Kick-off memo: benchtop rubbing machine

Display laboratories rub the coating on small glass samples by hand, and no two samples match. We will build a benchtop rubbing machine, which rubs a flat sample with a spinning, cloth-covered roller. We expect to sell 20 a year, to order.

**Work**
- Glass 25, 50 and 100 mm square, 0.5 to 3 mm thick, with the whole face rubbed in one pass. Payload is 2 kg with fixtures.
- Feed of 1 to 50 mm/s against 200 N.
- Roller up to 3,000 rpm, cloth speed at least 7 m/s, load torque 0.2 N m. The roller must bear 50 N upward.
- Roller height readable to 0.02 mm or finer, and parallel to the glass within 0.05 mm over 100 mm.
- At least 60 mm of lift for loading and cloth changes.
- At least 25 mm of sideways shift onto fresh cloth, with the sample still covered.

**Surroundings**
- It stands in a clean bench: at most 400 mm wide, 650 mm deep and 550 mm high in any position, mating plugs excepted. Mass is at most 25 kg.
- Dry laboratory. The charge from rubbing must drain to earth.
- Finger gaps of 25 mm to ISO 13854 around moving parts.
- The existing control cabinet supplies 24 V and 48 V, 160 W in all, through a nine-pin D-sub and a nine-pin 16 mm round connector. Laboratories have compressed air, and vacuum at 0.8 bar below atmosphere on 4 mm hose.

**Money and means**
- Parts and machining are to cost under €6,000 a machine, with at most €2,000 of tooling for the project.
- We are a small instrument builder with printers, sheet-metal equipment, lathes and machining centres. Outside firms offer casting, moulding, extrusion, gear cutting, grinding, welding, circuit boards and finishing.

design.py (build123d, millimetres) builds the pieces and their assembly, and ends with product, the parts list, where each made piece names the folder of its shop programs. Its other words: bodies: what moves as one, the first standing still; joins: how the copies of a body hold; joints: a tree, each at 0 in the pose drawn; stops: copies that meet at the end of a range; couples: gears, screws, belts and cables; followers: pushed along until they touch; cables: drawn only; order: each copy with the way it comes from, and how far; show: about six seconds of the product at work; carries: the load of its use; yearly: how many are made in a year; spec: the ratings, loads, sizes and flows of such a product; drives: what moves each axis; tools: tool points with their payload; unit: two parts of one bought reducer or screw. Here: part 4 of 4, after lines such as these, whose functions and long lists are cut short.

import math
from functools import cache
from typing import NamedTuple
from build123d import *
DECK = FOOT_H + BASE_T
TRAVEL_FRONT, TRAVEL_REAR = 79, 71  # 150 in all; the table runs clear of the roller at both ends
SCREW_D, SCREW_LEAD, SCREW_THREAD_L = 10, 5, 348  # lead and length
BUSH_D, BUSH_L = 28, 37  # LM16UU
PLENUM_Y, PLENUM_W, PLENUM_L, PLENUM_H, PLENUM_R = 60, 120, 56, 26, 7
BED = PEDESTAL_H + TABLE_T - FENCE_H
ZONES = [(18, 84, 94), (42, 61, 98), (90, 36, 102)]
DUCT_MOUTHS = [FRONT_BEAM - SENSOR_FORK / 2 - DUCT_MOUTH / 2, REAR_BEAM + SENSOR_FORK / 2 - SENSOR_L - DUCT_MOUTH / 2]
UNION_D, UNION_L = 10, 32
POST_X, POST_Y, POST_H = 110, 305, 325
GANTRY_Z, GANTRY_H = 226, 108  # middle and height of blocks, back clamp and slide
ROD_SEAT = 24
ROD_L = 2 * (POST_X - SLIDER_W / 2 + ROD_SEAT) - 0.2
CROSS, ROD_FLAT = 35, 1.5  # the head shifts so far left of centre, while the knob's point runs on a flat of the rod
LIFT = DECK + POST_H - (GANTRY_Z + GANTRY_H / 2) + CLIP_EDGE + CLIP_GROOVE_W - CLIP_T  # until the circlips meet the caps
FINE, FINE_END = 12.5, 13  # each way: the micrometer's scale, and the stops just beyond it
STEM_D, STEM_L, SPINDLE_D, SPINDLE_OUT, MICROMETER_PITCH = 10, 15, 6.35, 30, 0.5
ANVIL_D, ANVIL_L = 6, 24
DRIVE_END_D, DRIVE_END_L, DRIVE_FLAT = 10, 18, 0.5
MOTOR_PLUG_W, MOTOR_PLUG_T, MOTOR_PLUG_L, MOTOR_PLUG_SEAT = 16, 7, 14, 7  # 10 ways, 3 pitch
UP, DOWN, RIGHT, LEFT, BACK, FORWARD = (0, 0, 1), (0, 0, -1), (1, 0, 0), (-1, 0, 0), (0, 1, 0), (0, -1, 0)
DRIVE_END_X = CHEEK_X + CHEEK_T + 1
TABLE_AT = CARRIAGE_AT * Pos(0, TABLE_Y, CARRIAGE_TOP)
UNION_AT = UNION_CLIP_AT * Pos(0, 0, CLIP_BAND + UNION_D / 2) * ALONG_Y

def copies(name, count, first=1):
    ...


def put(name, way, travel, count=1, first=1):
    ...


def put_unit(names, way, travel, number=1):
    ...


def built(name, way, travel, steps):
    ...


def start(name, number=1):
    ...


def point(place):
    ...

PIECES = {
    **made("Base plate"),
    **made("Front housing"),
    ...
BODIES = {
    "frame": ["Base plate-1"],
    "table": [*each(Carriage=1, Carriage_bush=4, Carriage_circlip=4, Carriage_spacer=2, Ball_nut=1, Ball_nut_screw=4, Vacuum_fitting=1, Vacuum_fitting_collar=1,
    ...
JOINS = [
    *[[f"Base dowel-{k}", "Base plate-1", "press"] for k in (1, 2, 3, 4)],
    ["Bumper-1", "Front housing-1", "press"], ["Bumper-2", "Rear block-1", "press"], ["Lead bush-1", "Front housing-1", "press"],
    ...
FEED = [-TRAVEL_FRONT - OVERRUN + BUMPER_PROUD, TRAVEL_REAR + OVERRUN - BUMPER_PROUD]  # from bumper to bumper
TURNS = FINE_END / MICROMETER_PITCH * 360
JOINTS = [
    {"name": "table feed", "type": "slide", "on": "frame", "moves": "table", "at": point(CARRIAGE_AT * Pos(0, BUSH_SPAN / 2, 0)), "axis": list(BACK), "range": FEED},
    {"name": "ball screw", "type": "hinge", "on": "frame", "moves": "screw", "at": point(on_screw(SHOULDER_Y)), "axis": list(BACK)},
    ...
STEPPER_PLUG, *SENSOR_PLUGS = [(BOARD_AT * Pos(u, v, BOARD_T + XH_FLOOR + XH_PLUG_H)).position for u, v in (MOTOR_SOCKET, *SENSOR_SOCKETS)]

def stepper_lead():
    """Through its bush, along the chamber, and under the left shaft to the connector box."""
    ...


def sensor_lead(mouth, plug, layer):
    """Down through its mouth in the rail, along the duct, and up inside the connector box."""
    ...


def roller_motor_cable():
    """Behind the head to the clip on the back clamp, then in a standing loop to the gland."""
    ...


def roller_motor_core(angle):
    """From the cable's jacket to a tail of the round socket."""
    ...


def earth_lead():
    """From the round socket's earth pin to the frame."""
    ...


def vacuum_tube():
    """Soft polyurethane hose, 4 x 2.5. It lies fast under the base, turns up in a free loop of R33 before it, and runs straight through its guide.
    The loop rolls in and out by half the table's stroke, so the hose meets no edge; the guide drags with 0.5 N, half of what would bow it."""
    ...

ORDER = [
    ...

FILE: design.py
    *built("gantry", UP, DECK + POST_H - GANTRY_Z + GANTRY_H / 2 + 5, [
        start("Back clamp"), put("Slide dowel", FORWARD, 10, 2), put("Cross rod", LEFT, ROD_L, 2), put("Clamp knob", UP, 14),
        put("Cable clip", BACK, 10), put("Cable clip screw", BACK, 12),
        *[step for k, side in ((1, LEFT), (2, RIGHT)) for step in built(f"sliding block {k}", side, ROD_SEAT + 5, [
            start("Sliding block", k), put("Post circlip", DOWN, 6, first=2 * k), put("Post bush", UP, GANTRY_H, first=2 * k), put("Lock spacer", UP, GANTRY_H - BUSH_L, first=k),
            put("Post bush", UP, BUSH_L + 6, first=2 * k - 1), put("Post circlip", UP, 6, first=2 * k - 1), put("Height lock screw", BACK, 22, first=k)])]]),
    put("Rod set screw", FORWARD, 9, 4),  # only now that the posts have set the blocks' spacing
    put("Post cap", UP, 14, 2),
    *[{"put": [f"Gas spring rod-{k}", f"Gas spring tube-{k}", f"Gas spring stud-{k}", f"Gas spring stud-{k + 2}"], "from": list(BACK), "travel": 12} for k in (1, 2)],

    *built("fine slide", FORWARD, 20, [
        start("Slide base"), put("Anvil", UP, ANVIL_L), put("Inner guide rail", FORWARD, 15, 2), put("Inner rail screw", BACK, 24, 8),
        *built("slide plate", DOWN, GANTRY_H + 5, [
            start("Slide plate"), put("Outer guide rail", BACK, 12, 2), put("Outer rail screw", FORWARD, 18, 8), put("Preload screw", RIGHT, 8, 4)]),
        put("Stop pin", FORWARD, 22),
        *built("micrometer", UP, 15, [start("Micrometer bracket"), put_unit(("Micrometer sleeve", "Micrometer thimble"), UP, SPINDLE_OUT + 5), put("Micrometer nut", DOWN, 25)]),
        put("Bracket screw", UP, 20, 2),
        put("Strip spacer", LEFT, 8, 2), put("Slide lock spacer", LEFT, 8), put("Lock strip", LEFT, 8), put("Strip screw", LEFT, 14, 2), put("Slide lock screw", LEFT, 14)]),
    put("Slide screw", BACK, 35, 4),

    *built("roller head", FORWARD, 15, [
        start("Roller beam"), put("Foot dowel", UP, 10, 2), put("Beam dowel", DOWN, 10, 4), put("Beam dowel", LEFT, 10, 2, first=5),
        put("Drive cheek", DOWN, 12), put("Cheek screw", UP, 24, 3),
        *built("roller", RIGHT, 2 * DRIVE_END_X + DRIVE_END_L + 5, [
            start("Roller core"), {"put": ["Roller cover-1"], "in_place": "wound"},
            put_unit(("Roller bearing inner ring", "Roller bearing outer ring"), LEFT, 35), put("Roller circlip", LEFT, 25),
            put_unit(("Roller bearing inner ring", "Roller bearing outer ring"), RIGHT, 12, 2)]),
        *built("far cheek", RIGHT, 14, [start("Far cheek"), put("Wave washer", LEFT, 12)]), put("Cheek screw", UP, 24, 3, first=4),
        put("Roller coupling", LEFT, 25),
        put("Motor plate", LEFT, 12), put("Motor plate screw", LEFT, 20, 2),
        put_unit(("Roller motor", "Roller motor shaft"), LEFT, 30), put("Roller motor screw", LEFT, 18, 4), put("Roller coupling screw", FORWARD, 25, 2),
        *built("head bracket", UP, 10, [
            start("Head upright"), put("Pivot boss", FORWARD, 18), put("Levelling pin", BACK, 10, 2), put("Upright dowel", DOWN, 10, 2),
            put("Head foot", DOWN, 8), put("Upright screw", DOWN, 18, 4)]),
        put("Beam screw", UP, 20, 4)]),
    put("Levelling screw", LEFT, 28), put("Levelling screw", RIGHT, 28, first=2), put("Head screw", FORWARD, 18, 4),
    put("Roller motor plug", BACK, MOTOR_PLUG_SEAT + 3),
]

product = {
    "name": "Benchtop roller machine",
    "yearly": 20,
    "pieces": PIECES,
    "bodies": BODIES,
    "joins": JOINS,
    "joints": JOINTS,
    "stops": [
        *[{"joint": "table feed", "at": end, "between": ["Carriage-1", bumper]} for end, bumper in zip(FEED, copies("Bumper", 2))],
        {"joint": "coarse height", "at": 0, "between": ["Sliding block-1", "Collar-1"]},
        {"joint": "coarse height", "at": LIFT, "between": ["Post circlip-1", "Post cap-1"]},
        *[{"joint": "cross shift", "at": end, "between": ["Clamp knob-1", "Cross rod-2"]} for end in (-CROSS, 0)],
        *[{"joint": "fine height", "at": end, "between": ["Stop pin-1", "Slide base-1"]} for end in (-FINE_END, FINE_END)],
    ],
    "couples": [{"follows": "ball screw", "drive": "table feed", "ratio": -360 / SCREW_LEAD, "between": ["Ball screw-1", "Ball nut-1"], "unit": True}],
    "followers": [{"joint": "fine height", "between": ["Micrometer thimble-1", "Anvil-1"], "toward": -1}],
    "drives": [
        {"joint": "table feed", "by": ["Stepper stator-1", "Stepper shaft-1"], "rated": 200, "peak": 1000, "speed": 50},
        # 0.25 N m is 10 N of drag on the cloth, or a nip of 24 N; with the slide unlocked, the head lifts off its micrometer at 30 N (0.3 N m)
        {"joint": "roller", "by": ["Roller motor-1", "Roller motor shaft-1"], "rated": 0.25, "peak": 0.5, "speed": 18000},
    ],
    "tools": [{"on": "Table-1", "at": point(TABLE_AT * Pos(0, PLENUM_Y, BED)), "payload_kg": 2}],
    # Drive rail, 24 V, 2.8 A peak a phase (1.3 N m): microstep driver -> D-sub pins 1 to 4 (5 A) -> junction board -> stepper plug (3 A) -> stepper lead, 4 x 0.34 mm2.
    # Drive rail, 48 V 2.1 A, 4.2 A peak: brushless driver -> round socket pins 1 to 3 (5 A) -> roller motor cable, 3 x 0.75 mm2 -> its plug (5 A).
    # Hall rail, 5 V 20 mA from that driver: round socket pins 4 and 5; the three Hall signals return on pins 6 to 8, through the same cable, 5 x 0.14 mm2.
    # Earth, which drains the charge of rubbing: round socket pin 9 -> earth lead -> rear block and frame, and -> a fourth 0.75 mm2 core of that cable -> motor case and head.
    # Seats and threads are masked in anodising, so it reaches the table by the shafts, bushes and dowels, and the roller's core by its bearings.
    # Sensor rail, 24 V 35 mA, not cut by the stop: D-sub pins 6 (+), 5 and 9 (0 V) -> junction board -> sensor plugs -> sensor leads, 3 x 0.1 mm2.
    # Limit signals, low while the beam is clear: sensor leads -> pull-ups on the board -> D-sub pins 7 (rear) and 8 (front) -> controller.
    # Neither motor has a brake or an encoder. The vacuum pump and its valve stand apart too; their hose plugs into the union.
    "cables": [stepper_lead(), sensor_lead(DUCT_MOUTHS[0], SENSOR_PLUGS[1], 1), sensor_lead(DUCT_MOUTHS[1], SENSOR_PLUGS[0], 0), roller_motor_cable(),
               *[roller_motor_core(angle) for angle in (225, 270, 315)], earth_lead(), vacuum_tube()],
    "carries": [{"on": ["Table-1"], "newtons": 70}, {"on": ["Roller core-1"], "newtons": 50, "way": list(UP)}],
    "order": ORDER,
    "show": [
        {"move": {"coarse height": 45, "table feed": -TRAVEL_FRONT}, "seconds": 1},
        {"move": {"cross shift": -CROSS, "micrometer": -TURNS}, "seconds": 0.7},
        {"move": {"cross shift": 0, "micrometer": 0}, "seconds": 0.7},
        {"move": {"coarse height": 0, "roller": 360}, "seconds": 0.7},
        {"move": {"table feed": TRAVEL_REAR, "roller": 2520}, "seconds": 3, "steady": True},
        {"move": {"table feed": 0, "coarse height": 20}, "seconds": 0.8},
    ],
    "spec": {
        "grams": 18500,
        "volts": 48,
        "watts": 160,
        "mates": [["Front housing-1", "NEMA 23"], ["Carriage-1", "G1/8"]],
        # The micrometer bears only the head's own 30 N. The gas springs carry most of the gantry, so one hand guides it and one locks it.
        "work": [{"drive": "micrometer", "by": "finger", "out": "fine height", "travel": 2 * FINE_END, "newtons": 50},
                 {"drive": "coarse height", "by": "arm", "out": "coarse height", "travel": LIFT, "newtons": 60}],
        "flows": [{"of": "air", "bar": 0.8, "in": point(TABLE_AT * Pos(0, ZONES[0][1], BED - 2)), "out": point(UNION_AT * Pos(0, 0, UNION_L / 2 - 1)), "bore": 0.8}],
        "loads": [{"joint": "table feed", "newtons": 200}, {"joint": "roller", "newton_metres": 0.2}],
    },
}
